**Background**

A rental firm hires out bin-picking cells to small factories by the month. It needs a robot arm with a gripper and a worktable, which takes loose bolts from a bin and lays them in a tray. Units are moved often, run by people new to robots, and repaired in the firm's own workshop.

**Goals**

- Carry 4 kg, gripper included, with its centre up to 100 mm ahead of the tool face and 50 mm off the axis.
- Reach 605 mm from shoulder to wrist centre.
- Pick M6 × 50 bolts lying at any heading or tilt, over the whole floor of the bin.
- Swing half a turn, stretched out and fully loaded, within 0.8 s.
- Return to a point within ±0.05 mm.
- Hold the load when power fails, and remember joint positions through 18 months in store.
- If an axis overruns its range, confine the damage to a cheap part renewed on site.
- Let motors and wearing drive parts be changed without pulling out the cables.

**Constraints**

- 600 a year. This is a premium product: precision and repair matter more than price.
- Arm and gripper together: 35 kg at most.
- The cell fits a bench 850 mm square, outside cables apart. Fixing points on the worktable are 30 mm apart or closer.
- Bin: 385 × 220 × 90 mm. Tray: 160 × 130 × 28 mm.
- A 3D camera, 172 × 50 × 56 mm, hangs above the bin with its underside 491 mm over the table.
- Tool face to ISO 9409-1-31.5-4-M5.
- The firm's cabinet drives up to six servo axes from 200 V mains. Air is at 5 bar.
- Indoors, 16 hours a day, with dust and oil mist off the bolts, which must stay out of the arm. Nothing may hang outside it between foot and forearm.

# The design

## What the bin asks of the arm

The grip lies 238 mm from the wrist centre (70 mm to the tool face, 168 mm beyond). With the gripper upright on the bin's floor, the wrist is about 100 mm below the 345 mm shoulder, so it reaches √(605² − 100²) = 597 mm. I put the bin's centre 470 mm out; its farthest floor corner is then 590 mm away. The links are 305 and 300 mm.

| Choice | Taken | Rejected, and why |
|---|---|---|
| Layout | Six-axis arm | A four-axis SCARA keeps its gripper vertical, but the bolts lie tilted. A gantry has at most 491 − 90 − 238 = 163 mm for its beam between camera and a gripper over the rim. |
| Reducers | Strain wave | Planetary gears with 3′ of play move the wrist 605 × 0.00087 = 0.5 mm. |
| J2, J3, J5 | Forks: drive one side, cables the other | One-sided joints leave only the reducer's centre for cables. J2's bore is 10 mm; the bundle is 19 mm. |
| J1, J4 | Motor beside the axis, with a belt | A motor on the axis blocks the cables. |
| Gripper | Two fingers | A magnet lifts several bolts at once. |

## Torque, axis by axis

The payload weighs 39 N. Link weights are estimates.

| Axis | Motor, total ratio | Needed, N m | Rated / peak, N m | °/s |
|---|---|---|---|---|
| J1 | 400 W, 80:1 | 74 to accelerate | 51 / 127 | 425 |
| J2 | 400 W, 120:1 | 70 to hold | 87 / 217 | 283 |
| J3 | 200 W, 100:1 | 27 to hold | 44 / 96 | 309 |
| J4 | 100 W, 80:1 | 7.3 | 19 / 44 | 425 |
| J5 | 50 W, 100:1 | 7.3 | 7.7 / 19 | 327 |
| J6 | 50 W, 50:1 | 2 | 5.4 / 18 | 680 |

- **J1:** inertia is 4 × 0.775² = 2.4, plus about 1.4 for the links: 3.8 kg m². Half a turn at 425°/s takes 0.42 s and leaves 0.38 s for ramps: 3.8 × 7.4 / 0.38 = 74 N m. The motor's and reducer's own inertia comes on top.
- **J2:** 39 × 0.775 = 30 N m, plus about 40 for the links.
- **J5:** 39 × √(0.17² + 0.05²) = 6.9 N m, plus the wrist. This is the tightest axis.

J1 turns its motor at 425 / 6 × 80 = 5,670 rpm, and no other axis runs faster. Each reducer's crossed roller bearing carries the next link; the forks add a ball bearing opposite, floating on a wave spring.

Catalogue 50 W motors with brakes are usually about 100 mm long. The forearm casting is 78 mm wide, so I build motors from bought stators, rotors, brakes and encoders. The 50 W one is 56.5 mm long with its plate, and lies across the forearm.

## A gripper slim enough for loose bolts

A 20 mm piston at 5 bar gives 314 × 0.5 = 157 N. It pushes a wedge whose two slots, at 25°, draw the jaws together. Its 10 mm stroke moves each jaw 4.7 mm, so the gap runs from 3 to 12.3 mm and passes a 10 mm bolt head. The long fingers load the slides, and friction takes much of the force; I estimate 55 N at the bolt, still to be tested.

## Making 600 a year

Milling the base from solid would start with 243 × 186 × 181.5 mm of aluminium, or 22 kg. Die-casting tools for five large links are hard to repay at this volume. Sand casting gives hollow links from cheap patterns.

| Pieces | Material | Process | What it asks of the shape |
|---|---|---|---|
| Base, turret, upper arm, elbow, forearm | A356 | Sand-cast, milled | Cores with wide mouths; 2 mm stock on joint faces |
| Roll housing, motor housings, table | 6063 | Extruded, sawn, machined | Constant section |
| Wrist housing, motor plates, cylinder, jaw guide | 6061 | Milled | Pockets open to the cutter |
| Shoulder hub, hollow pivots, J4 carrier, wrist nose, adapters, pulleys, piston | 6061 | Turned | Fits cut in one chucking where they must align |
| Covers, inlays | PC-ABS | Injection-moulded | Draft, 2.4 mm walls |
| Motor shafts; J4 shaft, tool flange | C45; 42CrMo4 | Turned | Ground journals on the shafts |
| Wedge; jaws, fingers | 16MnCr5; 42CrMo4 | Milled | Wedge slots hardened and ground |
| Stop block; spacers | S235; 11SMnPb30 | Milled; turned | Plain bar stock |
| Floor, connector, harness and plug plates; turret cap, fork plate, motor caps; keeper | DC01; 5052; phosphor bronze | Laser-cut | Flat |
| Cable sleeves J1; J4 | Acetal; 304 | Turned from tube | Stock diameters |
| Gaskets | NBR | Cut from sheet | Flat rims |
| Encoder backup board | FR4 | Etched, soldered | Flat, on four standoffs |

The table is three profiles, 250 × 680 mm each, with T-slots every 25 mm. Reducers, bearings, belts, seals, valves, plugs and screws are bought.

## Cables through the joints

The harness rises through a 24 mm sleeve in J1, climbs the turret's cable side, and passes the hollow pivots of J2 and J3 and a steel tube in J4. It is anchored on both sides of these joints, so that no twist reaches a plug. J5's movement is taken by a flat spiral of 250 mm under the forearm's cover, renewed by itself. Two air tubes and a sensor lead run outside from forearm to gripper.

Two 2.4 Ah packs feed the encoders' turn counters at 0.25 mA: 4.8 / 0.00025 = 19,200 h, or 2.2 years. One alone lasts 13 months. Diodes on the backup board (not drawn) let them be changed one at a time.

## When an axis overruns

At full speed J1 carries ½ × 3.8 × 7.42² = 105 J, motor and reducer apart. A hardened pin under the turret meets a mild steel blade in the base at ±171°. The blade bends at about 190 N m through 32°, taking 190 × 0.56 = 106 J, and is then replaced, for which the turret must come off. Motor and reducer add to the 105 J, and a drive still pushing at its peak adds at least 127 × 0.56 = 71 J. That is more than the 150 J to which the blade is reckoned to hold, so the controller must cut the drive at the stop; whether the blade then covers motor and reducer has to be worked out. J3 has urethane bumpers, 3.5 mm high. The payload alone brings them ½ × 4 × 0.47² × 5.39² = 13 J, so they push back with at least 13 / 0.0035 = 3,700 N on average. Their size and the fork's strength must be settled before release. J2, J4, J5 and J6 have only the controller's limits.

## Assembly and service

Motors are built on the bench. The J1 reducer goes into the base, then belt and motor from below. Turret, upper arm, elbow, roll housing, forearm and wrist follow, with the other drives; then harness, covers and gripper. Motor plates slide ±1.5 mm to tension the belts. The plates of J1 and J4 are forked, so that these motors come off with the harness in place. Their endless belts still encircle it.

## Against the brief

| Target | Verdict |
|---|---|
| 4 kg at the given offset | Not shown: by estimate J5 has only 5% in hand for holding. The wrist's own moment has to be worked out; above 7.7 − 6.9 = 0.8 N m, J5 needs a stronger reducer. Moving at full duty to be tested |
| 605 mm reach | Met: 305 + 300 mm |
| Any heading and tilt | Heading met; the gripper's tubes limit J6 to about ±210°. Tilt to be tested: a bolt that stands steeply needs the gripper laid over, and bin and camera leave little room for that |
| Whole bin floor | Missed near the walls. The wrist reaches, but the gripper's body ends 73 mm above the fingertips in a bin 87 mm deep inside. Within about 25 mm of a wall, the lowest bolts need a tilted approach, to be tested. Fingers 45 mm longer must keep the jaws above the rim too, which end 48 mm above the fingertips (48 + 45 = 93 mm), at some cost in grip and in room under the camera. Merely lengthened, each would bend by about 0.9 mm at 55 N. That is all the travel left to a jaw, as the fingers stand 4.8 mm apart on a bolt and 3 mm when shut: (4.8 − 3) / 2 = 0.9 mm. So their thickness, grip and paths have to be worked out. A bolt lying along a wall leaves no gap for a finger and must first be pushed off it, also to be tested |
| Half turn in 0.8 s | 0.42 + 3.8 × 7.4 / 127 = 0.64 s at peak torque; to be tested. Even 0.8 s takes more than J1's rated torque, so it needs pauses between swings |
| ±0.05 mm | To be tested |
| Holds without power | Met for the arm: J2's brake holds 1.5 × 120 = 180 N m against 70. Met for the gripper while the air line keeps its pressure: only air holds it shut, so its closing valve stays open without current and leaves the full 314 × 0.5 = 157 N on the piston. If the line fails too, a check valve traps the air; how long that grips is to be tested. Jaws that stand open will shut when the current goes, so hands must stay out of them. Before work on the gripper, the air is shut off and the closing tube drawn off, to let out what is trapped. On J1, J3, J4 and J5 a belt lies between brake and joint, so a broken belt frees the joint. J3, J4 or J5 could drop on someone: the cell's guard must keep people out from under them, and the arm must be set down or propped before anyone reaches beneath it |
| 18 months' memory | Met with fresh packs: 2.2 years |
| Overrun harms a cheap part only | J1 and J3 to be tested, and J1's blade is reached only with the turret off; missed on the other four. These need renewable stops, and J1's blade a way in from outside; both have to be worked out |
| Drive parts changed with cables in place | Met for motors; missed for the belts and reducers of J1 and J4 and for the ball bearings round the harness; to be tested for J3's reducer, as some of its screws lie behind the pivot that the cables pass. Spare belts must lie ready round the harness, where room for them is still to be checked; may it come out for reducers and bearings? That is for the buyer to say |
| 35 kg | Met by estimate: 28.7 kg |
| Bench 850 mm square | Met without a guard, missed with one: 750 × 772 mm, with the connector behind the table; the arm can reach beyond it. It could strike someone there, so an interlocked guard must enclose all its reach, some 0.9 m round J1 with the longer fingers (605 + 238 + 45 mm). It has to stand on the floor round the bench, and the buyer must agree to that |
| Fixing points | Met: 25 mm |
| Camera | It is a keep-out box; the arm draws its elbow back to leave the bin. Path to be tested |
| Tool face, cabinet, 5 bar | Met: four M5 threads on a 31.5 mm circle, a 20 mm recess and a 5 mm pin; six 200 V motors; a cylinder reckoned at 5 bar |
| Dust and oil mist | Gaskets alone would miss it: only the large side covers have them, and even these leave gaps at the turret's ring and lifting pads and at the arm's slanted seam. So a 4 mm bead of neutral-curing silicone closes these gaps, which are 2 mm wide at most, and the edges of inlays, elbow cover, corner cover and the sheet-metal closing plates. It also fills the three 4 mm zeroing holes in the forks, the two empty M4 threads in the elbow's pad, which run through into its hollow, and the 0.5 mm gaps round the forearm's two air fittings. It is cut and renewed whenever one of them is opened. J5's ball bearing faces the open fork, so it must be bought sealed (6805-2RS), as those of J2 and J3 are. Silicone can't close the running gaps, 1 mm at J1 and J4; the reducers' output bearings face them, and must be bought sealed too. Tightness to be tested |
| Nothing outside, foot to forearm | Met: the harness runs inside, and the gripper's lines come out at the forearm |
| 16 hours a day | Harness and belt life to be tested; the reducers' life and the motors' heating have to be worked out from the duty cycle |
| Premium price | Not costed |
| 600 a year | Not shown: 600 × 6 = 3,600 motors a year are built on the bench, and the stations for that are still to be planned |
| Moved often, by people new to robots | Not shown: the arm weighs 28.7 kg with its gripper. The turret's pads have M6 threads for lifting, but handles, a pose for transport and a guide to setting up are still to be designed |

The longer fingers, the renewable stops, the way in to J1's blade, the spare belts, the guard, the handles, the silicone and the sealed bearings for J5 and the reducers are not in the model below yet. I hold back its release until all of them are, the points left open above are worked out, the tests are passed and the buyer has answered.

design.py (build123d, millimetres) builds the pieces and their assembly, and ends with product, the parts list, where each made piece names the folder of its shop programs. Its other words: bodies: what moves as one, the first standing still; joins: how the copies of a body hold; joints: a tree, each at 0 in the pose drawn; loops: pins that close a linkage; couples: gears, screws, belts and cables; cables: drawn only; order: each copy with the way it comes from, and how far; show: about six seconds of the product at work; stands: false if it is held, hung or bolted down; mounted: what a wall, door or bench holds; yearly: how many are made in a year; spec: the ratings, loads, sizes and flows of such a product; drives: what moves each axis; tools: tool points with their payload. Part 1 of 5:

FILE: design.py
"""Six-axis bin-picking arm (4 kg, 605 mm) with its gripper, table, bin, tray and 3D camera."""
import math
from collections import defaultdict, namedtuple
from functools import cache
from itertools import combinations

from build123d import *


# ---------------------------------------------------------------- axes
# Each link is drawn upright in its own frame: X forward, Y toward the drive side, Z along the link.
SHOULDER_Z, UPPER_ARM, ELBOW_OFFSET, FOREARM, FLANGE_Z = 345, 305, 10, 300, 70
POSE = dict(J1=71, J2=55, J3=95, J4=-35, J5=33, J6=-176)
RANGE = dict(J1=(-170, 170), J2=(-120, 120), J3=(-125, 155), J4=(-270, 270), J5=(-120, 120), J6=(-360, 360))

# ---------------------------------------------------------------- standard parts
PITCH = {2: 0.4, 2.5: 0.45, 3: 0.5, 4: 0.7, 5: 0.8, 6: 1, 8: 1.25}
CLEAR = {2.5: 2.9, 3: 3.4, 4: 4.5, 5: 5.5, 6: 6.6, 8: 9}
HEAD = {2.5: 4.5, 3: 5.5, 4: 7, 5: 8.5, 6: 10, 8: 13}  # ISO 4762
KEY = {2.5: 2, 3: 2.5, 4: 3, 5: 4, 6: 5, 8: 6}
BUTTON = {2.5: (4.7, 1.3), 3: (5.7, 1.65), 4: (7.6, 2.2)}  # ISO 7380
Bearing = namedtuple("Bearing", "name bore d width")
B688, B698, B6000, B6002 = Bearing("688", 8, 16, 5), Bearing("698", 8, 19, 6), Bearing("6000", 10, 26, 8), Bearing("6002", 15, 32, 9)
B6800, B6902 = Bearing("6800", 10, 19, 5), Bearing("6902", 15, 28, 7)
B6804, B6805, B6808, B6810 = Bearing("6804", 20, 32, 7), Bearing("6805", 25, 37, 7), Bearing("6808", 40, 52, 7), Bearing("6810", 50, 65, 7)
NUT = {4: (7, 3.2), 5: (8, 2.5), 8: (13, 4)}  # across flats, height: ISO 4032 M4, ISO 4035 M5 and M8
WASHER = {3: (3.2, 7, 0.5), 4: (4.3, 9, 0.8), 5: (5.3, 10, 1)}  # bore, diameter, thickness: ISO 7089, on the slots of the motor plates
LEAD, SLIP, BOND, FLOAT = 0.5, 0.04, 0.03, 0.16  # lead-in chamfer; play of a pilot, of a glued bearing, and of a pilot that finds its place before it is tightened
NIP, TIGHT, RUBBER_NIP = 0.01, 0.04, 0.2  # oversize of a journal in its bearing, of a connector in its hole, and of a seal in its seat
PIN_SLIP, PIN_PRESS = 0.02, 0.02  # a dowel is pressed into the link, and has this play in what it clocks; the holes of the hardened pins are reamed so much under size
PIN_SLOT = 0.6  # the slot for a reducer's housing dowel, and for the second one of its output, is so much longer than the dowel
HARD_COAT, MILLED_SLIP = 0.05, 0.12  # what hard anodising takes out of a fit; play of a large pilot that is milled, and has a dowel beside it
# Wave springs behind the floating bearings: strip, waves, free height, and newtons at the fitted height WAVE_GAP
Wave = namedtuple("Wave", "strip waves free newtons")
WAVES = {B688: Wave(0.25, 3, 2, 40), B6800: Wave(0.3, 3, 2.1, 60), B6902: Wave(0.4, 3, 2.3, 80), B6805: Wave(0.5, 3, 3, 105), B6808: Wave(0.6, 4, 2.9, 160), B6810: Wave(0.6, 4, 3.7, 180)}
WAVE_GAP, WAVE_NIP = 1.5, 0.3
SPRING_BOSS = 2  # the castings are so much thicker behind a wave spring's shoulder
THIN, THICK, STOCK = 1.52, 3.04, 2  # sheet gauges; machining stock on the castings

# ---------------------------------------------------------------- servo motors
# Housing (side, corner circle, screw radius and size), stator (diameter, length), rotor, front bearing and its place, rear bearing, shaft nose, brake, encoder.
Motor = namedtuple("Motor", "watts side corner screw_r screw stator stack rotor front front_at bearing nose nose_to brake brake_l brake_r brake_screw encoder")
M400 = Motor(400, 76, 85, 38.5, 4, 69, 28, 42, B6002, -5, B6902, 14, 24, 56, 14, 24, 3, 30)
M200 = Motor(200, 55, 66, 29, 4, 50, 28, 30, B6000, -4, B6800, 9, 18, 42, 14, 17.5, 3, 28)
M100 = Motor(100, 42, 51, 22, 3, 38, 28, 22, B698, -2, B688, 6, 15, 32, 14, 13, 2.5, 28)
M50 = Motor(50, 35, 44, 19, 2.5, 32, 20, 19, B688, -1.5, B688, 6, 15, 28, 10, 11, 2.5, 28)
PLATE_T, SPIGOT, FLAT, FLAT_FROM, SEAL_W, BEARING_WALL = 7, 1.5, 0.5, 9.5, 4, 2
COIL_HEAD, COIL_AIR, STATOR_STEP = 2.5, 1.5, 1  # the end windings stand 2 clear of front shield and web, and 1.5 of hub and bore
BRAKE_PILOT, BRAKE_LEADS, ENCODER_L, ENCODER_SCREW, CODE_DISC_AT = 3, 2.5, 9, 2.5, 5
GROMMET, GROMMET_HEAD = (4, 6, 2.5), (7, 1)  # bore, hole, length; diameter, height
# The J6 motor has no flying leads: a flat socket on its flank takes a plug that is screwed on through the hollow J5 pivot, turns with the wrist, and clamps the ends of the flex loop.
MOTOR_SOCKET, MOTOR_PLUG, MOTOR_PLUG_NOSE = (15, 3), (17, 33), (9, 6, 2.2)  # side, height; diameter, top; width, length, depth
MOTOR_PLUG_SCREWS, MOTOR_PLUG_SEAT = [(x, -3.6) for x in (-4.8, 4.8)], 20.3
# The loop is a flat spiral under the forearm's cover, 250 mm long, which winds and unwinds by bending alone: inner and outer radius, the angle at which it leaves, and the heights of its two lines over the motor's flank.
LOOP_IN, LOOP_OUT, LOOP_END, LOOP_LINES = 10.5, 25, 835, dict(power=27, encoder=30.2)
SHAFT_SEAL = {M400: 22, M50: 15}  # outside diameters of the lip seals where a motor faces grease
END_SCREW, END_WEB = {M400: (4, 10), M50: (2.5, 10)}, {M400: 1.5, M50: 3.5}  # the screw that holds a wave generator on the motor's nose, and the web under its head
BRAKE_SCREW_L = {M400: 16, M200: 16, M100: 16, M50: 10}

# ---------------------------------------------------------------- strain wave reducers with crossed roller bearing
# Catalogue gear sets, which their maker houses to these sizes: long cups, but for the flat sets of J3 and J5, whose sealed input shafts run in bearings inside the unit.
# Flange (diameter, from, to) and its screws (circle, count, size); nose; flexspline; output and its screws; through bore; input pilot; input stub.
Reducer = namedtuple("Reducer", "size ratio length d flange_from flange_to pcd count screw nose flex out out_t out_pcd out_count out_screw bore pilot stub grams")
R1 = Reducer(25, 50, 47, 115, 14, 24, 105, 8, 5, 92, 63.5, 76, 14, 56, 8, 6, 29, 39, (38, 20), (1420, 420, 330))
R2 = Reducer(25, 120, 42, 107, 0, 8, 98, 8, 5, 86, 63.5, 66, 8, 48, 12, 6, 10, 40, None, (1000, 300, 200))
R3 = Reducer(25, 80, 31, 90, 0, 7, 81, 8, 4, 72, 63.5, 54, 11, 34, 8, 6, 0, 10, (9, 12), (560, 220, 190))
R4 = Reducer(17, 50, 37, 70, 0, 6, 63, 8, 3, 54, 43.2, 44, 10, 32, 6, 4, 24, 36, None, (310, 120, 60))
R5 = Reducer(14, 80, 20, 55, 0, 4, 49, 8, 3, 42, 35.6, 34, 7, 24, 6, 3, 0, 7, (6, 8), (115, 60, 45))
R6 = Reducer(14, 50, 32, 55, 0, 4.5, 49, 6, 3, 42, 35.6, 36, 8, 28, 6, 3, 6, 22, None, (160, 75, 40))
FLAT_SETS, R6_ANGLES = (R3, R5), (75, 105, 165, 195, 255, 285)  # the screws of J6's output lie between the threads of the tool flange
# Dowels of the outputs: diameter, length, circle, angles. Each housing has one more on its screw circle, longer where a shield lies under the flange.
OUT_PINS = {R1: (5, 10, 56, [22.5]), R2: (5, 10, 28, [0, 180]), R3: (5, 10, 44, [22.5, 202.5]), R4: (4, 10, 32, [30]), R5: (3, 8, 14, [30, 210]), R6: (3, 8, 25, [22.5])}
CLOCK_D, CLOCK_ANGLE, CLOCK_SHORT, CLOCK_LONG = 3, 20, (8, 4), (16, 5)  # length, and depth in the link
# With a joint at zero, a 4 mm pin passes its fork into the link: at this radius on J2, J3 and J5. J1 is set on its stop, J4 by its flanks, J6 by the flange's pin hole.
ZERO_D, ZERO_DEPTH, ZERO2, ZERO3, ZERO5 = 4, 4, 66, 44, 32
PROUD, PILOT_DEPTH, R1_TAIL = 3, 2, 96  # the output stands proud of the nose, and enters its link so far
FACE_RING = {R2: (46, 1.5), R4: (42, 1.5), R6: (25, 1)}  # O-rings on the open input faces
ROLL_BORE, ROLL_SEAL, CAP_T, CAP_SQUEEZE = 16, (18, 24, 3), 3, 1.15  # J4's hollow shaft and its lip seal; the caps that close the outputs of J2 and J6
INPUT_SEAL = (B6804.bore, B6804.d, 5)  # keeps the J4 reducer's grease from its bearings and belt

# ---------------------------------------------------------------- HTD belt stages
Pulley = namedtuple("Pulley", "teeth pitch face bore screw screw_l")
Belt = namedtuple("Belt", "length width small large")
BELT1 = Belt(265, 15, Pulley(20, 5, 16, 14, 4, 6), Pulley(32, 5, 16, 38, 4, 4))
BELT3 = Belt(363, 6, Pulley(32, 3, 6.6, 9, 3, 5), Pulley(40, 3, 6.6, 9, 3, 5))
BELT4 = Belt(141, 6, Pulley(20, 3, 6.6, 6, 3, 5), Pulley(32, 3, 6.6, 19, 3, 4))
BELT5 = Belt(231, 6, Pulley(20, 3, 6.6, 6, 3, 5), Pulley(25, 3, 6.6, 6, 3, 5))
HTD = {3: dict(under=0.76, groove=1.9, depth=1.2, back=1.2), 5: dict(under=1.14, groove=3.4, depth=2.2, back=1.7)}
PULLEY_GAP, PULLEY_FLANGE, FLANK = 0.4, 1, 10
SLOTTED = 1.5  # the motor plates slide so far each way: in to take the belt, then out under a spring balance before they are tightened

Hub = namedtuple("Hub", "x y r")  # in an outline: a round end about this centre; a plain triple is a corner with its radius

# ---------------------------------------------------------------- base
BASE_TOP, BASE_R, BASE_FOOT_R, BASE_WALL = 181.5, 93, 84, 6
FOOT = [(84, 0, 600), (82, 86, 10), (-82, 86, 10), (-84, 0, 600), (-82, -86, 10), (82, -86, 10)]
FOOT_RIM, FOOT_TOP, FOOT_SEAT = 13, 25, 12
FOOT_BOLTS = [(x, y) for x in (-63, 63) for y in (-75, 75)]  # the 150 mm span meets the table's slots
FOOT_SCALLOP, FOOT_SCALLOPS = 63, [(x, y) for x in (-70, 70) for y in (-96, 96)]  # the bolts' seats, cut from the side
FOOT_DOWELS = [(0, -80), (0, 80)]
BOX_BACK, BOX_TOP, BOX_HALF = -150, 166, 54  # connector box
DECK_FROM, DECK_TO, WELL_R = 140, 152, 86
R1_Z = DECK_TO - R1.flange_from
FLOOR_RECESS, FLOOR_T = 4, 11
FLOOR_PLATE = [Hub(0, 0, 75), (-58, 49, 12), (-138, 49, 8), (-138, -49, 8), (-58, -49, 12)]
FLOOR_SCREWS = [(x, y * s) for x, y in ((61, 35), (-18, 68), (-133.5, 30)) for s in (-1, 1)]
PANEL_Z, PANEL_H, PANEL_W, HATCH_H, HATCH_W = 86, 146, 92, 126, 72  # connector plate and the opening behind it
PANEL_SCREWS = [(y, PANEL_Z + z) for y in (-41, 41) for z in (-60, 0, 60)]
PLUG_Z, PLUG_FLANGE, PLUG_CUTOUT, PLUG_SCREWS = 68, (43, 93, 5), (35, 65), [(y, z) for y in (-16, 16) for z in (-41.5, 41.5)]  # heavy-duty connector size 10B
PACK_Y, PACK_Z, PACK_EARS, AIR_INLET, EARTH_STUD = 27, 73, 58, (28, 32), (-27, 31)
BOARD_Z, BOARD_T, BOARD_SIZE, BOARD_HOLES, STANDOFF = 126, 1.6, (64, 40), [(x, y) for x in (-27, 27) for y in (-15, 15)], 10
BOARD_PLUGS = [(-17, -11), (17, -11), (0, -11)]  # the two packs and the encoders' line
SPACER_L, SPACER_D, SPACER_BORE, SPACER_SEAT, SPACERS = 21, 10, 5.8, 2, [(30, 30), (30, -30), (-14, 40), (-14, -40)]
SPACER_THREAD = 13  # depth of the threads under the spacers, from the J1 reducer's face
# J1 hard stop: a hardened pin under the turret meets a mild steel blade in the deck at 171 degrees each way, which sets the zero and takes twice the drive's peak torque unharmed.
# A crash at full speed, reach and load (105 J) bends the blade at 190 N m through 32 degrees, with 12 kN on the pin, and ends 10 degrees on; the blade holds to 150 J, and is then renewed
STOP_R, STOP_FOOT, STOP_BLADE, STOP_SPAN, STOP_PLAY = 69, (20, 54, 12), (10, 41, 4), 38, 0.1  # foot: width, length, height; blade: thickness, top, root radius
STOP_BOSS, STOP_BOSS_Z, STOP_BUFFER = 66, 126, (6, 11.2, 36)  # the boss under the deck; a urethane plug through the blade: diameter, length, height
STOP_PIN_R, STOP_PIN, STOP_PIN_BOSS = 70, (12, 35, 25), 28  # diameter, length, depth in the turret
STOP_Z = DECK_TO - STOP_FOOT[2]
SLEEVE1, SLEEVE4 = (28, 2, 84, 9), (14.29, 0.9, 131, 7)  # cable sleeves: diameter, wall, length, neck
BARB, BARB_L, SLEEVE_NIP, SLEEVE4_SEAT, SLEEVE4_NIP, SLEEVE4_WINDOW = 0.3, 2.5, 0.08, 14, 0.03, 16.5

# ---------------------------------------------------------------- plugs and anchors of the harness
POWER_POLES, ENCODER_POLES, PLUG_H, SOCKET_L, PLUG_L, PLUG_ENTRY = 6, 8, 7.4, 17, 14, 6.2  # latching two-row connectors of 3 mm pitch
TIE_T, TIE_W, TIE_EYE, LUG_T = 1, 3.6, 4.5, 0.8  # screw-down ties; the small earth lugs
TIES = {"Plug tie": (23, PLUG_H), "Harness tie 20": (20, 20), "Harness tie 13": (13, 13), "Harness tie 9": (9, 9), "Harness tie 6": (6, 3)}
CLAMP_SPAN, TURRET_CLAMP, ARM_CLAMP = 46, (-10, 244), (-12, 222)  # the harness is tied to a bar in the turret's cheek, and clamped under the plug plate in the arm's
# There it lies in a milled bed between two sponge pads, which every line squeezes by a third or more. Bed: (x, z, width, length, corner) and its floor; pad: width, length, free thickness.
ARM_BED, ARM_BED_Y, HARNESS_PAD, HARNESS_PAD_Z = (ARM_CLAMP[0], 232, 35, 80, 4.2), 47, (34, 30, 4), 228
# Ties and earth screws, as (x, y, turn) on the floor plate and the elbow's plate, and as (x, z, turn) on the cable side of arm and forearm.
J1_PLUGS, BASE_TIE = (-92, -25, 90), (20, -40, 90)
ARM_PLATE, J2_PLUGS, J3_PLUGS, ARM_TIE, ARM_EARTH = (-16, 222, 66, 72, 5), (-12, 208, -90), (-12, 241, -90), (-43, 192, 0), (-41, 251, 0)
ELBOW_PLATE, ELBOW_PLATE_SCREWS = [(-32, -13, 3), (13, -13, 3), (13, 0, 3), (3, 20.5, 3), (-23, 20.5, 3), (-23, 8, 3), (-32, 0, 3)], [(-18, 17.3), (-2, 17.3)]
J4_PLUGS, ELBOW_TIE, ELBOW_EARTH = (-8, -6, 0), (-17, -9, 180), (-3, 8, 0)
BAR_Z, BAR_SPAN, BAR_W, FOREARM_TIE, FOREARM_EARTH = -101, 66, 8, (0, 0, 0), (21, 0, 0)
J5_PLUGS, J6_PLUGS, WRIST_TIE = (-16.5, -57, 180), (16.5, -57, 0), (16, -30, 0)

# ---------------------------------------------------------------- turret
RING_FROM, RING_TO, RING_R, TURRET_FLOOR, TURRET_SEAT = 182.5, 203, 94, 228, 194
DOME = [(0, 192), (RING_R, 192), (RING_R, RING_TO), (83, 211), (64, 224), (54, 227), (0, 228.5)]
BEAK_TIP, BEAK_R, BEAK_ROOT, BEAK_TOP, BEAK_SLOPE = 102, 5, (86, 22), 197, 32  # the pointed lug on the ring's front; its root's x and half width, its height at the tip
CHEEK = [(-79, 196, 1), (52, 196, 1), (47, 262, 110), Hub(0, SHOULDER_Z, 72), (-79, 295, 400)]
CHEEK_IN, CHEEK_FLOOR, CHEEK_SEAM = 52, 57.5, 66  # the fork stands 3.5 off the arm's root, as both are left as cast
CHEEK_LEVELS = [(0, -1), (CHEEK_SEAM, 0.6), (78, 1.4), (99, 19)]
CHEEK_CROWN = [(192, 93.2, 93.2), (205, 93.4, 94), (245, 96, 108), (295, 97.5, 150), (345, 96.5, 240), (385, 93.5, 300), (422, 88, 300)]
CHEEK_SCREWS = [(25, 405), (-64, 334), (45, 284), (-44, 213), (34, 213)]
# The harness's way from under the floor into the cheek, and the hood over it, as (y, z) and their widths
CHEEK_WINDOW, WINDOW_W = [(-60, 204, 1), (-38, 204, 1), (-38, 221, 1), (-45, 222.5, 12), (-60, 236, 1)], 36
CHEEK_HOOD, HOOD_W = [(-55, 220, 1), (-46, 220, 1), (-46, 230, 2), (-55, 240, 1)], 46
HUB_D, HUB_SEAT, HUB_T, HUB_BORE, HUB_PCD, HUB_CROWN, HUB_EYE = 124, 61, 5, 108, 116, 85, 14
PAD_Z, PAD_L, PAD_H, PAD_FACE, PAD_HOLES = 204, 38, 18, 95, 22  # lifting pads
CORNER_X, CORNER_TOP, CORNER_SEAT, CORNER_IN, CORNER_SCREWS = 52, 232, 58, 50, [(65, 210), (65, 225.5)]  # the small cover at the foot of the cable-side cheek
HATCH_D, CAP_D, CAP_PCD = 70, 90, 80
R2_Y, TURRET_EARTH = 38, (0, 18.5)

# ---------------------------------------------------------------- upper arm
ARM = [Hub(0, 0, 70), (33, 180, 300), Hub(0, UPPER_ARM, 58), (-69, 200, 700)]
ARM_LEVELS = [(0, 0), (54, 1.4), (64, 2), (81, 15)]
ARM_CROWN = [(-90, 48.5, 2500), (60, 48.5, 2500), (108, 48.6, 1500), (130, 53, 800), (152, 64.3, 600), (170, 71.3, 560), (200, 75.5, 560), (245, 78, 560), (310, 78.5, 560), (380, 76, 560)]
ARM_SKEW, ARM_BREAK = 10, (-18, 156)  # the side covers begin on a line at this slant, through this point
ARM_EDGE = [Hub(0, 0, 70), (57, 90, 150), (75, 200, 20), (90, 400, 20), (-100, 400, 20), (-96, 215, 20), (-70, 118, 150)]
ARM_EDGE_LEVELS = [(0, -2), (38, -1), (50, 8), (90, 10)]
ARM_FORK = [(-100, 168, 2), (-46, 205.5, 40), (-9, 226.5, 9), (9, 205, 30), (39, 139, 60), (80, 50, 2), (100, 400, 2), (-100, 400, 2)]
ARM_ROOM = [Hub(0, 0, 63), (42, 105, 80), (33, 140, 30), (5.5, 202, 20), (-9.5, 221.5, 7), (-61.5, 190.5, 8)]
# The arm's front is scooped round the forearm, folded a degree past its range and rolled any way: (radius, distance along it from J3).
FOLDED, SCOOP, SCOOP_WALL = 156, [(-10, 117, 1), (34, 117, 20), (63.2, 151, 35), (63.2, 310, 1), (-10, 310, 1)], 5
# J3 stops: the roll housing meets two urethane bumpers just past each end of the range, before anything else touches. Head, height, hole, stem
BUMPER, BUMPER_Y, BUMPER_ALONG = (14, 3.5, 8, 4), 22, (0.3, 0.8)
ARM_IN, ARM_ROOM_HALF, ARM_FLOOR, ARM_SEAM, ARM_SEAT, ROOT_WALL, ROOT_BEARING = 42, 40, 50, 54, 48, 21, 48
ARM_SCREWS = [(-51, 300), (-60, 175), (32, 166), (47, 322)]
INLAY, INLAY_Y = [(-59, 100, 6), (28, 100, 6), (26, 148.6, 6), (-59, 163.6, 6)], 44.5
INLAY_SCREWS, INLAY_WINDOW = [(-51, 108), (20, 108), (16, 136), (-52, 153)], (-18, 126, 52, 28)
INLAY_MOUTH = (-21, 157, 65, 28, 4)  # clears the J3 motor's plate
ARM_WINDOW = (-18, 184, 50, 40)
R3_Y, R3_FLOOR, M3_Y, BELT3_LEAN, M3_TURN = 57, 52, 49, 8, -122
M3_POCKET, M3_AIR, M3_POCKET_R = 59, 0.6, 7.3  # the J3 motor's milled pocket: depth, air at the ends of the slide, corner
M3_LEAD_WAY = 20  # a round notch beside the pocket lets the motor in with its lead bent over

# ---------------------------------------------------------------- elbow and roll housing
ELBOW_R, ELBOW_HALF, NECK_Z, ROLL_TOP, ROLL_SIDE, ROLL_BEVEL = 56, 40, 92, 164, 80, 7
ELBOW = [Hub(0, 0, ELBOW_R), (49, 52, 25), (30.4, 85, 20), (30.4, 104, 1), (-50.4, 104, 1), (-50.4, 82, 60), (-58, 40, 90)]
ELBOW_LEVELS = [(0, 0), (ELBOW_HALF - ROLL_BEVEL, 0.9), (ELBOW_HALF, ROLL_BEVEL)]
ELBOW_ROOM = [Hub(0, 0, 50.5), (43, 51, 12), (27, 80, 5), (-45, 80, 5), (-51.5, 40, 60)]
ELBOW_WALLS, SHELF_Z, SHELF_T, ELBOW_BACK, ELBOW_COVER_Y = (-32, 18), 50, 7, -30, (-32, 24)
ELBOW_COVER_SCREWS = [(-30, 18.5), (30, 18.5), (-41, -20)]
ELBOW_PAD, ELBOW_PAD_HOLES = [(-60, 33, 2), (-44, 33, 1), (-44, 47, 1), (-60, 47, 2)], 24
SIGHT_AT, SIGHT_D, SIGHT_PLUG = (-25, 65), 8, (9.5, 0.8, 5)  # a plugged hole gives sight of the J4 belt; the plug's head, its height and the shank's length
ROLL_SCREWS, ROLL_SCREW_SEAT, ROLL_PILOT, ROLL_SPIGOT, ROLL_HOLE = [(x, y) for x in (-30, 30) for y in (-30, 30)], 132, 58, 3, 50
ROLL_PIN = (0, 34.5)
R4_Z, CARRIER_T, CARRIER_END, CARRIER_D, BELT4_LEAN = 130, 5, 61, 38, -17
M4_PLATE_SCREWS = [(0, -25), (-18, -18), (-20, 7.5)]
SHELF_FACE, ELBOW_HATCH = (2.75, -8.5, 80.5, 45, 9.7), (2.75, -8.6, 81.5, 45.8, 9.7)  # the J4 plate's seat, with room for all of its slide, and the hatch through which it is milled
ELBOW_HATCH_TO = 33  # the hatch's flank runs on past the J3 bearing, and faces the back of its spring's shoulder
M4_FORK, M4_FORK_ANGLE = 13, 195  # the way by which the harness leaves the plate

# ---------------------------------------------------------------- forearm and wrist
FOREARM_END, FOREARM_SEAT, FOREARM_SEAM, FORK_IN, FORK_FLOOR = -135, -126, 39, 31.5, -52
FOREARM_SIDE = [(41.5, FOREARM_END - 1, 4), Hub(0, 0, 40), (-41.5, FOREARM_END - 1, 4)]
FOREARM_LEVELS = [(0, 0), (FOREARM_SEAM, 1), (46, 1.5), (55.5, 9.4)]
FOREARM_CROWN = [(-140, 48.5, 400), (-118, 51.3, 400), (-92, 53.7, 400), (-40, 54.5, 400), (10, 54.5, 400), (45, 53, 400)]
FOREARM_FORK = [(-60, -73, 2), (-25, FORK_FLOOR, 8), (25, FORK_FLOOR, 8), (60, -73, 2), (60, 60, 2), (-60, 60, 2)]
FOREARM_ROOM = [(-35.5, FOREARM_SEAT + 1.5, 6), (35.5, FOREARM_SEAT + 1.5, 6), (35.5, -64, 4), (23, -57, 6), (-23, -57, 6), (-35.5, -64, 4)]
FOREARM_WALLS, FOREARM_WINDOW, M5_Y, R5_Y = (-33, 28), (0, -94, 56, 60), 35, 43
FOREARM_SCREWS = [(x * s, z) for x, z in ((34.5, -120), (25, 22)) for s in (-1, 1)]
FORK_HATCH, FORK_PLATE, FORK_SCREWS = 41, (44, 54), [(x, y) for x in (-17.5, 17.5) for y in (-22, 22)]
PORT_FACE, PORT_PANEL, SIGNAL_Z, PORT_Z, PORT_Y, VALVE_SCREWS = -40, (-96, 44, 58), -113, -84, 9, [(0, -97), (0, -71)]
WRIST_R, WRIST_HALF, WRIST_NOSE, WRIST_SHOULDER, WRIST_FACE = 38, 30, 59, 26, 30
WRIST = [Hub(0, 0, WRIST_R), (30, WRIST_FACE + 1, 1), (-30, WRIST_FACE + 1, 1)]
WRIST_POCKET, WRIST_CHANNEL = (37, 36, 7.3, 58), (0, -11.2, 24, 20, 7.3)  # length, width, corner, depth; the way of the motor's socket
LEAD_SLOT = (14, 34)  # lets the J5 motor in with its leads bent at three diameters: width, and reach from the motor's axis
R6_Z, WRIST_SEAT, NOSE_TO = WRIST_FACE, WRIST_FACE - PLATE_T, 57
# Tool flange ISO 9409-1-31.5-4-M5.
FLANGE_D, FLANGE_T, FLANGE_RECESS, FLANGE_DEPTH, FLANGE_PCD, FLANGE_PIN, FLANGE_SINK = 40, 10, 20, 6, 31.5, 5, 3.4
# Cable-side trunnions: bearing, flange diameter, screw circle, count and size, pilot, bore; y of flange top, seat, pilot end and bearing
Trunnion = namedtuple("Trunnion", "bearing d pcd count screw pilot bore top seat pilot_to bearing_at")
T2 = Trunnion(B6810, HUB_D, HUB_PCD, 8, 4, HUB_BORE, 44, HUB_SEAT + HUB_T - 0.2, HUB_SEAT, 56, ROOT_BEARING + WAVE_GAP)
T3 = Trunnion(B6808, 72, 62, 6, 4, 54, 34, ARM_SEAT + 4, ARM_SEAT, 43, ELBOW_HALF + WAVE_GAP)
T5 = Trunnion(B6805, 52, 45, 4, 3, 38, 19, 39.5, 36.5, 32.5, 30.5)
BUSH_WALL, BUSH_L, BUSH_LIP, BUSH_NIP = 1.5, 10, 1.6, 0.08  # a round-lipped nylon bush in the mouth of the J2 trunnion

# ---------------------------------------------------------------- covers
COVER_WALL, GASKET_T, GASKET_GAP, BOSS_D, BOSS_POCKET = 2.4, 1, 0.8, 9.4, 6.2
COVER_BOSS = dict(turret=6.4, corner=1.8, arm=6.4, inlay=2.2, forearm=4.4, elbow=3.2)  # under the screws' heads
COVER_FILLET, SHUT_OFF = COVER_WALL / 2, 4  # in the inside corners; where a cover is open at its end, the hollow runs out on a face that leans so many degrees
# The side covers are gated under the rim's edge, at these (x, z): at its open end, or beside a boss round which the seal passes. The gaskets are cut away there, clear of the vestige
TURRET_GATE, ARM_GATE, FOREARM_GATE = (50.2, 204), (-67.7, 167), (-40.3, -120)
OPEN_RELIEF, BOSS_RELIEF = (8, 6, 1), (4.2, 4.6, 2)  # width, length, corner

# ---------------------------------------------------------------- gripper, from the flange face
ADAPTER_D, ADAPTER_T, HAND_X, HAND_Y, HAND_CORNER = 62, 14, 54, 48, 6
CYLINDER_TO, GUIDE_TO, BORE_D, BORE_FROM, CAP_FROM, GUIDE_ROOF, ROD_D = 44, 96, 20, 20, 38, 59, 8
HAND_SCREWS, HAND_SCREW_SEAT, HAND_SINK = [(x, y) for x in (-20, 20) for y in (-17, 17)], 66, 7.5
BODY_SCREWS, BODY_SCREW_SEAT, HAND_SPIGOT, HAND_PIN = [(0, -18), (0, 18)], 22, (20, 3), (22, 0)
KEEPER_SCREWS, KEEPER_WINDOW = [(x, y) for x in (-20, 20) for y in (-7, 7)], (21, 40)
PORTS_Z, SENSOR_AT, SENSOR_GAP, SENSOR_OUT, WEDGE_ROOM = (21.2, 36.8), (-3.5, 82), 0.5, 10, (28, 35, 4.2)  # the switch sees a jaw's flank when the jaws are shut, and a dimple in it when they are open
STROKE, WEDGE_ANGLE, WEDGE_T, WEDGE_TOP, WEDGE_HALF, PISTON_TOP, PISTON_T = 10, 25, 9.8, 60, 15, 20, 8
PISTON_GROOVE, PISTON_SINK, SEAL_WASHER = (16.5, 2.65), (7.5, 5.2), (4.1, 7.2, 1)
# The jaws are long slides that lie side by side, each in its own greased groove, with the wedge between them.
RIB_W, JAW_W, JAW_L, JAW_T, PIN_D, PIN_L, PIN_Z, PIN_IN, SHUT_GAP = 10, 10, 44, 20, 4, 18, 80, 4, 3
TONGUE_TO, TONGUE_W, TONGUE_T, TONGUE_LIFT = 124, 15, 7, 0.3
DIMPLE = (6.5, 4)  # diameter, depth: leaves three times the switch's range free of metal before its face
FINGER_W, FINGER_T, FINGER_FROM, FINGER_TO, FINGER_SCREWS, FINGER_PINS = 10, 5, 101, 172, (109, 116), (104, 121)  # two dowels set each finger
BOLT, BOLT_Z, BOLT_GROOVE = (6, 50), 168, 0.6
TIES_Z = (29, 66)

# ---------------------------------------------------------------- cell
TABLE_T, TABLE_W, TABLE_L, TABLE_LEFT, TABLE_BACK, SLOT_PITCH = 20, 250, 680, -362.5, 95, 25
T_SLOT = (8.2, 3, 14, 8.5)  # mouth, lip, width, depth
# M6 screws hold each profile to the bench through the solid floors of two slots, their heads sunk under the slot nuts' way
TABLE_SLOTS, TABLE_ROWS, TABLE_SINK = (-112.5, 87.5), (12, 55, 135, 180, 420, 655), (11, 15)
TABLE_HOLES = [(x, -y) for x in TABLE_SLOTS for y in TABLE_ROWS]
BIN, BIN_AT, HEAP_H = (385, 220, 90), (-12, -470), 46
TRAY, TRAY_AT = (160, 130, 28), (307, -255)
CAMERA, CAMERA_AT, CAMERA_THREADS = (172, 50, 52), (-21, -415, 511), [(-30, 0), (30, 0)]


# ================================================================ drawing aids
Cut = namedtuple("Cut", "kind at d depth through lead")
CUTS = []  # every hole and seat, as it is drawn: the machine programs work from this list


def way(degrees):
    return Vector(math.cos(math.radians(degrees)), math.sin(math.radians(degrees)))


def polar(pcd, angles):
    return [tuple(way(angle) * pcd / 2)[:2] for angle in angles]


def ring(pcd, count, phase=0):
    return polar(pcd, [phase + 360 * k / count for k in range(count)])


def on_z(z, spots=((0, 0),), up=1):
    """Places on a face that looks along +Z or -Z; each has its own Z pointing out of the metal."""
    return [Location(Plane((x, y, z), (1, 0, 0), (0, 0, up))) for x, y in spots]


def on_y(y, spots=((0, 0),), up=1):
    return [Location(Plane((x, y, z), (1, 0, 0), (0, up, 0))) for x, z in spots]


def on_x(x, spots=((0, 0),), up=1):
    return [Location(Plane((x, y, z), (0, 1, 0), (up, 0, 0))) for y, z in spots]


def under(frame, places):
    return [frame * place for place in places]


def outline(nodes, inset=0):
    """A closed outline of lines and arcs, anticlockwise through hubs and rounded corners, drawn inset."""
    reach = [p.r if isinstance(p, Hub) else 0 for p in nodes]
    sides, arcs = [], []
    for k, a in enumerate(nodes):
        n = (k + 1) % len(nodes)
        span = Vector(nodes[n][0] - a[0], nodes[n][1] - a[1])
        angle = math.degrees(math.atan2(span.Y, span.X) - math.acos((reach[k] - reach[n]) / span.length))
        sides.append((angle, way(angle).dot(Vector(a[0], a[1])) + reach[k] - inset))
    for p, (a, c), (b, d) in zip(nodes, sides[-1:] + sides, sides):
        turn = (b - a) % 360
        if isinstance(p, Hub):
            centre, r = Vector(p.x, p.y), p.r - inset
        else:
            turn -= 360 * (turn > 180)
            r, m, n = max(p[2] - inset, 1) if turn > 0 else -p[2] - inset, way(a), way(b)
            centre = Vector((c - r) * n.Y - (d - r) * m.Y, (d - r) * m.X - (c - r) * n.X) / m.cross(n).Z
        arcs.append([centre + way(a + turn * t) * r for t in (0, 0.5, 1)])
    return Face(Wire([e for a, b in zip(arcs, arcs[1:] + arcs) for e in (Edge.make_three_point_arc(*a), Edge.make_line(a[2], b[0]))]))


def rounded(x, y, width, height, r):
    return [(x + i * width / 2, y + j * height / 2, r) for i, j in ((-1, -1), (1, -1), (1, 1), (-1, 1))]


def disc(d, x=0, y=0):
    return Face(Wire.make_circle(d / 2, Plane((x, y, 0))))


def oval(length, width, x=0, y=0, angle=0):
    step = way(angle) * (length - width) / 2
    return outline([Hub(x - step.X, y - step.Y, width / 2), Hub(x + step.X, y + step.Y, width / 2)])


def polygon(points):
    return Face(Wire.make_polygon([(*p, 0) for p in points]))


def upright(face, y=0):
    """A flat figure in (x, z), stood up at y."""
    return Plane.XZ.offset(-y) * face


def across(face, y0, y1):
    return Solid.extrude(upright(face, y0), (0, y1 - y0, 0))


def along(face, z0, z1):
    return Solid.extrude(Pos(0, 0, z0) * face, (0, 0, z1 - z0))


def spun(points):
    return Solid.revolve(upright(polygon(points)), 360, Axis.Z)


def slab(nodes, levels, wall=0):
    """A body that is symmetric about y = 0: the side outline, drawn in by so much at each (y, inset)."""
    grown = [(y - wall * 0.4 * (k > 1), inset + wall * (1.05 if k > 1 else 1)) for k, (y, inset) in enumerate(levels)]
    rows = [(-y, inset) for y, inset in grown[:0:-1]] + grown
    return Solid.make_loft([upright(outline(nodes, inset), y).outer_wire() for y, inset in rows], ruled=True)


def crown(rows, reach, wall=0, count=30):
    """The body seen from the front: at each (z, half width, radius) both flanks are arcs; it flows through them without overshoot."""
    rows = [(z, half, 1 / r) for z, half, r in rows]
    rates = [[(v - u) / (b[0] - a[0]) for u, v in zip(a, b)] for a, b in zip(rows, rows[1:])]
    slopes = [rates[0], *([2 * p * q / (p + q) if p * q > 0 else 0 for p, q in zip(a, b)] for a, b in zip(rates, rates[1:])), rates[-1]]
    wires = []
    for i in range(count):
        z = rows[0][0] + (rows[-1][0] - rows[0][0]) * i / (count - 1)
        k = max(j for j in range(len(rates)) if rows[j][0] <= z + 1e-6)
        h = rows[k + 1][0] - rows[k][0]
        t = (z - rows[k][0]) / h
        _, half, bend = [(1 + 2 * t) * (1 - t) ** 2 * a + t * (1 - t) ** 2 * h * p + t * t * (3 - 2 * t) * b + t * t * (t - 1) * h * q for a, b, p, q in zip(rows[k], rows[k + 1], slopes[k], slopes[k + 1])]
        half, r = half - wall * math.hypot(1, rates[k][1]), 1 / bend - wall
        edge = half - r + math.sqrt(r * r - reach * reach)
        a, b, c, d = (reach, edge, z), (-reach, edge, z), (-reach, -edge, z), (reach, -edge, z)
        wires.append(Wire([Edge.make_three_point_arc(a, (0, half, z), b), Edge.make_line(b, c), Edge.make_three_point_arc(c, (0, -half, z), d), Edge.make_line(d, a)]))
    return Solid.make_loft(wires)


def both_sides(solid):
    return [solid, solid.mirror(Plane.XZ)]


def stepped(start, outer, inner=(), lead=0.4):
    """The half section of a turned piece, as (r, z): outer and inner are (diameter, up to z) from start; corners that stand out are chamfered."""
    def walk(steps):
        ends = [start] + [z for _, z in steps]
        return [(d / 2, z) for (d, _), pair in zip(steps, zip(ends, ends[1:])) for z in pair]
    points, section = walk(outer) + walk(inner or [(0, outer[-1][1])])[::-1], []
    for a, p, b in zip(points[-1:] + points, points, points[1:] + points[:1]):
        back, on = Vector(*a) - Vector(*p), Vector(*b) - Vector(*p)
        size = round(min(lead, 0.3 * back.length, 0.3 * on.length), 2)
        if p[0] and on.cross(back).Z > 0 and size >= 0.15:
            section += [tuple(Vector(*p) + v.normalized() * size)[:2] for v in (back, on)]
        else:
            section.append(p)
    return section


def turn(section):
    """Revolves a half section into the piece that is being built."""
    revolve(upright(polygon(section)), Axis.Z)


def hole(kind, places, d, depth, section, through=False, lead=0):
    CUTS.extend(Cut(kind, at, d, depth, through, lead) for at in places)
    tool = spun(section)
    add([at * tool for at in places], mode=Mode.SUBTRACT)


def core_d(size):
    return {2.5: 2.05, 8: 6.8}.get(size, round(size - PITCH[size], 1))


def drill(places, d, depth, above=0):
    """Holes through a wall of that depth, with the drill's run-out."""
    depth += 0.3
    hole("drill", places, d, depth, [(0, above), (0, -depth - 0.3 * d), (d / 2, -depth), (d / 2, above)], True)


def sink(places, d, depth, above=0):
    """Flat-bottomed counterbores."""
    hole("sink", places, d, depth, [(0, above), (0, -depth), (d / 2, -depth), (d / 2, above)])


def tap(places, size, depth, through=False, above=0):
    """Metric threads, drilled two pitches deeper; in a through hole the tap runs two pitches past the wall."""
    depth += 2.2 * PITCH[size] * through
    core, end = core_d(size) / 2, depth + 2 * PITCH[size]
    hole("tap", places, size, depth, [(0, above), (0, -end - 0.6 * core), (core, -end), (core, -depth), (size / 2, -depth), (size / 2, above)], through)


def ream(places, d, depth, through=False, to_floor=False):
    """H7 holes for dowels and bushes."""
    core = d / 2 - 0.1
    rest = [(0, -depth - 0.6 * core)] if to_floor else [(0, -depth - 1 - 0.6 * core), (core, -depth - 1)]
    tip = [(0, -depth)] if through else [*rest, (core, -depth)]
    hole("ream", places, d, depth, [(0, 0), *tip, (d / 2, -depth), (d / 2, 0)], through)


def seat(places, d, depth, through=False, lead=LEAD):
    """H7 bores for bearings and pilots, with their lead-in."""
    hole("seat", places, d, depth, [(0, 0), (0, -depth), (d / 2, -depth), (d / 2, -lead), (d / 2 + lead, 0)], through, lead)


def recess(places, d, depth, above=0, through=False):
    """Round clearance pockets."""
    hole("recess", places, d, depth, [(0, above), (0, -depth), (d / 2, -depth), (d / 2, above)], through)


def cut(*solids):
    add(list(solids), mode=Mode.SUBTRACT)


def prism(face, z0, z1, mode=Mode.ADD):
    extrude(Pos(0, 0, z0) * face, z1 - z0, dir=(0, 0, 1), mode=mode)


def block(x0, x1, y0, y1, z0, z1):
    return Solid.make_box(abs(x1 - x0), abs(y1 - y0), abs(z1 - z0), Plane((min(x0, x1), min(y0, y1), min(z0, z1))))


def rod(d, z0, z1):
    return along(disc(d), z0, z1)


def centres(belt):
    """The distance between the pulleys that a stock belt gives."""
    small, large = (p.teeth * p.pitch / math.pi for p in (belt.small, belt.large))
    free = belt.length - math.pi * (small + large) / 2
    return (free + math.sqrt(free ** 2 - 2 * (large - small) ** 2)) / 4


def tip_d(pulley):
    return round(pulley.teeth * pulley.pitch / math.pi - HTD[pulley.pitch]["under"], 2)


def shoulders(bearing):
    """The diameters of a shaft's and a housing's shoulder, each of which meets one ring only."""
    return round(bearing.bore + 0.28 * (bearing.d - bearing.bore), 1), round(bearing.d - 0.3 * (bearing.d - bearing.bore))


def journal(bearing):
    """A shaft's diameter in its bearing, within k5."""
    return bearing.bore + (NIP if bearing.bore > 10 else NIP / 2)


def stop_screws(x=0):
    return [(x, side * STOP_SPAN / 2) for side in (-1, 1)]


def flange_seats(r, behind=False):
    """Where a reducer's housing screws bear, in its own frame."""
    return on_z(r.flange_from, ring(r.pcd, r.count), -1) if behind else on_z(r.flange_to, ring(r.pcd, r.count))


def output_spots(r):
    return polar(r.out_pcd, R6_ANGLES) if r is R6 else ring(r.out_pcd, r.out_count)


def output_seats(r, grip, up=1):
    return on_z(r.length + grip, output_spots(r), up)


def output_pins(r, grip=0, up=-1):
    """Where the output's dowels enter the link, in the reducer's frame."""
    return on_z(r.length + grip, polar(*OUT_PINS[r][2:]), up)


def clock_spot(r):
    return polar(r.pcd, [CLOCK_ANGLE])


def dowel_slot(d, pcd, angle):
    """Lies along the radius: its dowel sets the turn, and leaves the centre to the pilot."""
    return oval(d + PIN_SLOT, d + PIN_SLIP, *polar(pcd, [angle])[0], angle)


def clock_pin(r):
    """Where the housing's dowel enters the link, in the reducer's frame; its length, and its depth there."""
    shield = {R2: PLATE_T, R4: CARRIER_T, R6: PLATE_T}.get(r, 0)
    place = on_z(r.flange_to, clock_spot(r), -1) if r in FLAT_SETS else on_z(r.flange_from - shield, clock_spot(r))
    return place, *(CLOCK_LONG if shield else CLOCK_SHORT)


def clock_hole(r, frame, wall=None):
    place, _, depth = clock_pin(r)
    ream(under(frame, place), CLOCK_D, wall or depth, through=bool(wall))


def bearing_floor(t):
    """The shoulder in the link on which a trunnion's wave spring lies."""
    return t.bearing_at - t.bearing.width - WAVE_GAP


def spring_boss(t, wall):
    """Behind that shoulder, on the inner face of the link's wall."""
    r = t.bearing.d / 2 + BEARING_WALL
    return on_y(wall)[0] * spun([(0, 0), (r + 2 * SPRING_BOSS, 0), (r, SPRING_BOSS), (0, SPRING_BOSS)])


def spot(face, x, y, turned):
    return face * Pos(x, y, 0) * Rot(0, 0, turned)


def tie_eye(name):
    return Pos(TIES[name][0] / 2 + TIE_EYE, 0, 0)


def tie_threads(face, *ties):
    """The places of the screws of these ties, each given as (name, where)."""
    return [spot(face, *where) * tie_eye(name) for name, where in ties]


def lifted(places, by):
    return [place * Pos(0, 0, by) for place in places]


# Where the reducers (Z from input to output) and the motors (Z along the shaft) lie in their links.
M3_XZ = tuple(Vector(0, UPPER_ARM) + way(270 - BELT3_LEAN) * centres(BELT3))[:2]
M4_XY = tuple(way(BELT4_LEAN) * centres(BELT4))[:2]
ROLL_AXIS = Pos(-ELBOW_OFFSET, 0, 0)
R1_AT, M1_AT = Pos(0, 0, R1_Z), Pos(-centres(BELT1), 0, R1_Z - SPACER_L - PLATE_T)
R2_AT, M2_AT = on_y(R2_Y)[0], on_y(R2_Y - PLATE_T)[0]
R3_OUT, M3_AT = on_y(R3_Y, up=-1)[0], on_y(M3_Y, [M3_XZ])[0] * Rot(0, 0, BELT3_LEAN - 90)
R3_AT = Pos(0, 0, UPPER_ARM) * R3_OUT * Rot(0, 0, -BELT3_LEAN)
R4_AT, M4_AT = Pos(0, 0, R4_Z), Pos(*M4_XY, SHELF_Z - PLATE_T)
R5_AT, M5_AT = on_y(R5_Y, up=-1)[0], on_y(M5_Y, [(0, -centres(BELT5))])[0] * Rot(0, 0, -90)
R6_AT, M6_AT, J6_PLUG_AT = Pos(0, 0, R6_Z), Pos(0, 0, WRIST_SEAT), on_y(-M50.side / 2, up=-1)[0]
M3_PLATE_SCREWS = [(x, y * s) for x, y in ((12, 38), (30, 26)) for s in (-1, 1)]  # in the motor's frame, X along the belt
M5_PLATE_SCREWS = [(x, y) for x in (-9, 9) for y in (-25, 25)]
M3_PLATE = [Hub(0, 0, 35), (14, -46, 8), (37, -29, 6), (37, 29, 6), (14, 46, 8)]
M5_PLATE = rounded(0, 0, 37, 60, 5)
M1_PLATE = [(-38.5, -38.5, 14), (30, -38.5, 20), (50, -48, 10), (105, -36, 9), (105, 36, 9), (50, 48, 10), (30, 38.5, 20), (-38.5, 38.5, 14)]
M4_PLATE = [(-25 - M4_XY[0], -21, 8), (21, -21, 8), (21, 21.5, 8), (-25 - M4_XY[0], 21.5, 8)]
PANEL_AT = on_x(BOX_BACK - THICK)[0]
# The frames of the plates that carry the harness: z = 0 lies on the link, but for the floor plate and the elbow's plate on their undersides.
FLOOR_AT, ARM_PLATE_AT, ELBOW_PLATE_AT = Pos(0, 0, FLOOR_RECESS - THIN), on_y(-ARM_SEAM, up=-1)[0], Pos(0, 0, ELBOW_BACK - THICK)
CLAMP_AT = on_y(-CHEEK_SEAM, [TURRET_CLAMP], -1)[0]
CHEEK_AT, BAR_AT = on_y(-FOREARM_SEAM, up=-1)[0], on_y(-FOREARM_SEAM, [(0, BAR_Z)], -1)[0]
TURNED_OVER = Rot(180, 0, 0)


# ================================================================ base
def base_box(stock):
    side = [(BOX_BACK - 14, -14, 6), (-30, -14, 6), (-30, BOX_TOP + 4, 6), (BOX_BACK - 14, BOX_TOP, 6)]
    return slab(side, [(0, 0), (BOX_HALF - 5, 1.2), (BOX_HALF, 4)]) & block(BOX_BACK - 2 * stock, 0, -60, 60, -2 * stock, 200)


def base_skin(stock=0):
    """The outside of the base; with stock on its foot, rim and back, that of the casting."""
    cone = spun([(0, 10), (BASE_FOOT_R - 1, 10), (BASE_R + stock * (BASE_R - BASE_FOOT_R + 1) / (BASE_TOP - 10), BASE_TOP + stock), (0, BASE_TOP + 2 * stock)])
    foot = along(outline(FOOT), -2 * stock, FOOT_TOP + 5) & spun([(0, -5), (125, -5), (125, FOOT_RIM - 3), (92, FOOT_RIM + 4), (BASE_FOOT_R - 4, FOOT_TOP + 1), (0, FOOT_TOP + 1)])
    return cone.fuse(foot, base_box(stock))

def base_room(stock=0):
    """The cored hollow: the motor room, its floor and rear hatches, and the well of the reducer."""
    at_deck = BASE_FOOT_R + (BASE_R - BASE_FOOT_R) * DECK_FROM / BASE_TOP - BASE_WALL
    room = spun([(0, FLOOR_T), (BASE_FOOT_R - 11, FLOOR_T), (BASE_FOOT_R - 6, FLOOR_T + 6), (at_deck, DECK_FROM - 5), (at_deck - 5, DECK_FROM), (0, DECK_FROM)])
    box = across(outline([(BOX_BACK + 8, FLOOR_T, 4), (-40, FLOOR_T, 1), (-40, DECK_FROM - 1, 1), (-94, DECK_FROM - 1, 4), (-94, BOX_TOP - 7, 4), (BOX_BACK + 8, BOX_TOP - 7, 6)]), 7 - BOX_HALF, BOX_HALF - 7)
    floor_hatch = along(outline(FLOOR_PLATE, 9), -15, FLOOR_T + 2)
    rear_hatch = Plane.YZ.location * along(outline(rounded(0, PANEL_Z, HATCH_W, HATCH_H, 6)), BOX_BACK - 15, BOX_BACK + 12)
    well = spun([(0, DECK_TO + stock), (WELL_R - 5, DECK_TO + stock), (WELL_R - 1, DECK_TO + 6), (WELL_R, BASE_TOP + 15), (0, BASE_TOP + 15)])
    boss = along(outline(rounded(STOP_R + STOP_FOOT[0] / 2, 0, 2 * STOP_FOOT[0] + 10, STOP_BOSS, 12)), STOP_BOSS_Z, DECK_TO)
    return room.cut(boss).fuse(box, floor_hatch, rear_hatch, well, rod(R1_TAIL - 5, DECK_FROM - 5, DECK_TO + 5))


def stop_pocket():
    return oval(STOP_FOOT[1] + STOP_PLAY, STOP_FOOT[0] + STOP_PLAY, STOP_R, 0, 90)


@cache
def make_base():
    with BuildPart() as base:
        add(base_skin())
        cut(base_room(STOCK))
        recess(on_z(DECK_TO + 2), 2 * WELL_R - 9, 2, above=3)
        seat(on_z(DECK_TO), R1_TAIL, DECK_TO - DECK_FROM, through=True)
        tap(on_z(DECK_TO, ring(R1.pcd, R1.count)), R1.screw, DECK_TO - DECK_FROM, through=True)
        clock_hole(R1, R1_AT)
        prism(stop_pocket(), STOP_Z, DECK_TO, Mode.SUBTRACT)
        tap(on_z(STOP_Z, stop_screws(STOP_R)), 6, STOP_Z - STOP_BOSS_Z, through=True)
        cut(*[along(disc(FOOT_SCALLOP, *p), FOOT_SEAT, FOOT_SEAT + 10) for p in FOOT_SCALLOPS])
        drill(on_z(0, FOOT_BOLTS, -1), CLEAR[8], FOOT_SEAT)
        ream(on_z(0, FOOT_DOWELS, -1), 4, 7)
        prism(outline(FLOOR_PLATE, -0.5), 0, FLOOR_RECESS, Mode.SUBTRACT)
        tap(on_z(FLOOR_RECESS, FLOOR_SCREWS, -1), 3, FLOOR_T - FLOOR_RECESS + 1, through=True)
        tap(on_x(BOX_BACK, PANEL_SCREWS, -1), 4, 9, through=True)
    return base.part


@cache
def make_floor_plate():
    with BuildPart() as plate:
        prism(outline(FLOOR_PLATE), 0, THIN)
        drill(on_z(THIN, FLOOR_SCREWS), CLEAR[3], THIN)
        tap(tie_threads(Pos(0, 0, THIN), ("Plug tie", J1_PLUGS), ("Harness tie 20", BASE_TIE)), 3, THIN, through=True)
    return plate.part


@cache
def make_connector_plate():
    """Drawn flat: X across the base, Y up, Z into the base."""
    with BuildPart() as plate:
        prism(outline(rounded(0, PANEL_Z, PANEL_W, PANEL_H, 5)), 0, THICK)
        prism(outline(rounded(0, PLUG_Z, *PLUG_CUTOUT, 2)), 0, THICK, Mode.SUBTRACT)
        drill(on_z(THICK, PANEL_SCREWS), CLEAR[4], THICK)
        drill(on_z(THICK, [(x, BOARD_Z + y) for x, y in BOARD_HOLES]), 4.2, THICK)
        tap(on_z(THICK, pack_ears()), 3, THICK, through=True)
        tap(on_z(THICK, [(y, PLUG_Z + z) for y, z in PLUG_SCREWS] + [EARTH_STUD]), 4, THICK, through=True)
        drill(on_z(THICK, [AIR_INLET]), 8.4, THICK)
    return plate.part


def pack_ears():
    return [(y, PACK_Z + z) for y in (-PACK_Y, PACK_Y) for z in (-PACK_EARS / 2, PACK_EARS / 2)]


@cache
def make_backup_board():
    with BuildPart() as board:
        prism(outline(rounded(0, 0, *BOARD_SIZE, 2)), 0, BOARD_T)
        drill(on_z(BOARD_T, BOARD_HOLES), 3.2, BOARD_T)
    return board.part


def stop_foot():
    return oval(STOP_FOOT[1], STOP_FOOT[0], angle=90)


def stop_side():
    """Foot and blade as (y, z)."""
    foot, height, (thickness, top, root) = STOP_FOOT[1] / 2 + 1, STOP_FOOT[2], STOP_BLADE
    half = [(foot, 0, 1), (foot, height, 1), (thickness / 2, height, root), (thickness / 2, top, 1)]
    return outline(half + [(-y, z, r) for y, z, r in half[::-1]])


def buffer_place():
    return on_y(STOP_BLADE[0] / 2, [(0, STOP_BUFFER[2])])


@cache
def make_stop_block():
    """Its foot is sunk in the deck, whose pocket takes the shear."""
    with BuildPart() as stop:
        extrude(Plane.YZ * stop_side(), STOP_FOOT[0] / 2, both=True)
        prism(stop_foot(), 0, STOP_BLADE[1], Mode.INTERSECT)
        drill(on_z(0, stop_screws(), -1), CLEAR[6], STOP_FOOT[2])
        drill(buffer_place(), STOP_BUFFER[0], STOP_BLADE[0])
    return stop.part


def clamp_screws(at):
    return [(at[0] + side * CLAMP_SPAN / 2, at[1]) for side in (-1, 1)]


def clamp_posts(at):
    return [across(disc(9, *p), -90, -40) for p in clamp_screws(at)]


@cache
def make_harness_clamp():
    """Carries the tie that anchors the harness between J1 and J2."""
    with BuildPart() as clamp:
        prism(oval(CLAMP_SPAN + 9, 9), 0, THICK)
        drill(on_z(THICK, clamp_screws((0, 0))), CLEAR[3], THICK)
        tap(tie_threads(Pos(0, 0, THICK), ("Harness tie 20", (0, 0, 0))), 3, THICK, through=True)
    return clamp.part


@cache
def make_harness_pad():
    """Drawn as the lines squeeze it; z = 0 is its adhesive back."""
    (width, length, _), height = HARNESS_PAD, (ARM_SEAM - ARM_BED_Y) / 2
    with BuildPart() as pad:
        Box(width, length, height, align=(Align.CENTER, Align.CENTER, Align.MIN))
        cut(across(outline(rounded(0, height, width - 4, LINES["air"][0], 1)), -length, length))
    return pad.part


@cache
def make_arm_plug_plate():
    """Clamps the harness to the cheek, and carries the plugs of J2 and J3 and the arm's earth screw."""
    with BuildPart() as plate:
        prism(outline(rounded(*ARM_PLATE)), 0, THICK)
        drill(on_z(THICK, clamp_screws(ARM_CLAMP)), CLEAR[3], THICK)
        ties = tie_threads(Pos(0, 0, THICK), ("Plug tie", J2_PLUGS), ("Plug tie", J3_PLUGS), ("Harness tie 9", ARM_TIE))
        tap(ties + on_z(THICK, [ARM_EARTH[:2]]), 3, THICK, through=True)
    return plate.part


@cache
def make_elbow_plug_plate():
    """Anchors the harness between J3 and J4 on its inner face, and carries the plugs of J4 on its outer one."""
    with BuildPart() as plate:
        prism(outline(ELBOW_PLATE), 0, THICK)
        drill(on_z(THICK, ELBOW_PLATE_SCREWS), CLEAR[3], THICK)
        ties = tie_threads(Pos(0, 0, THICK), ("Plug tie", J4_PLUGS), ("Harness tie 13", ELBOW_TIE))
        tap(ties + on_z(THICK, [ELBOW_EARTH[:2]]), 3, THICK, through=True)
    return plate.part


def bar_screws(z=0):
    return [(side * BAR_SPAN / 2, z) for side in (-1, 1)]


@cache
def make_harness_bar():
    """Spans the forearm's window, and anchors the harness behind J4."""
    with BuildPart() as bar:
        prism(oval(BAR_SPAN + BAR_W, BAR_W), 0, THICK)
        drill(on_z(THICK, bar_screws()), CLEAR[3], THICK)
        tap(tie_threads(Pos(0, 0, THICK), ("Harness tie 13", FOREARM_TIE)) + on_z(THICK, [FOREARM_EARTH[:2]]), 3, THICK, through=True)
    return bar.part


# ================================================================ turret
@cache
def cheek_body(wall=0):
    """Both cheeks with their covers, as one solid from side to side."""
    return slab(CHEEK, CHEEK_LEVELS, wall) & crown(CHEEK_CROWN, 88, wall, 20)


def lifting_pad(gap=0, stock=0):
    rows = [(CHEEK_FLOOR - 2, -1 - gap), (PAD_FACE + stock + 3 * gap, -gap)]
    nodes = [Hub(x * (PAD_L - PAD_H) / 2, PAD_Z, PAD_H / 2) for x in (-1, 1)]
    return Solid.make_loft([upright(outline(nodes, inset), y).outer_wire() for y, inset in rows], ruled=True)


def over_ledge(y, lift=0):
    """All that lies outside a cheek's seam and above the ring."""
    return Plane.YZ.location * along(polygon([(y, RING_TO + 0.6 + lift), (110, RING_TO - 0.3 + lift), (110, 430), (y, 430)]), -110, 110)
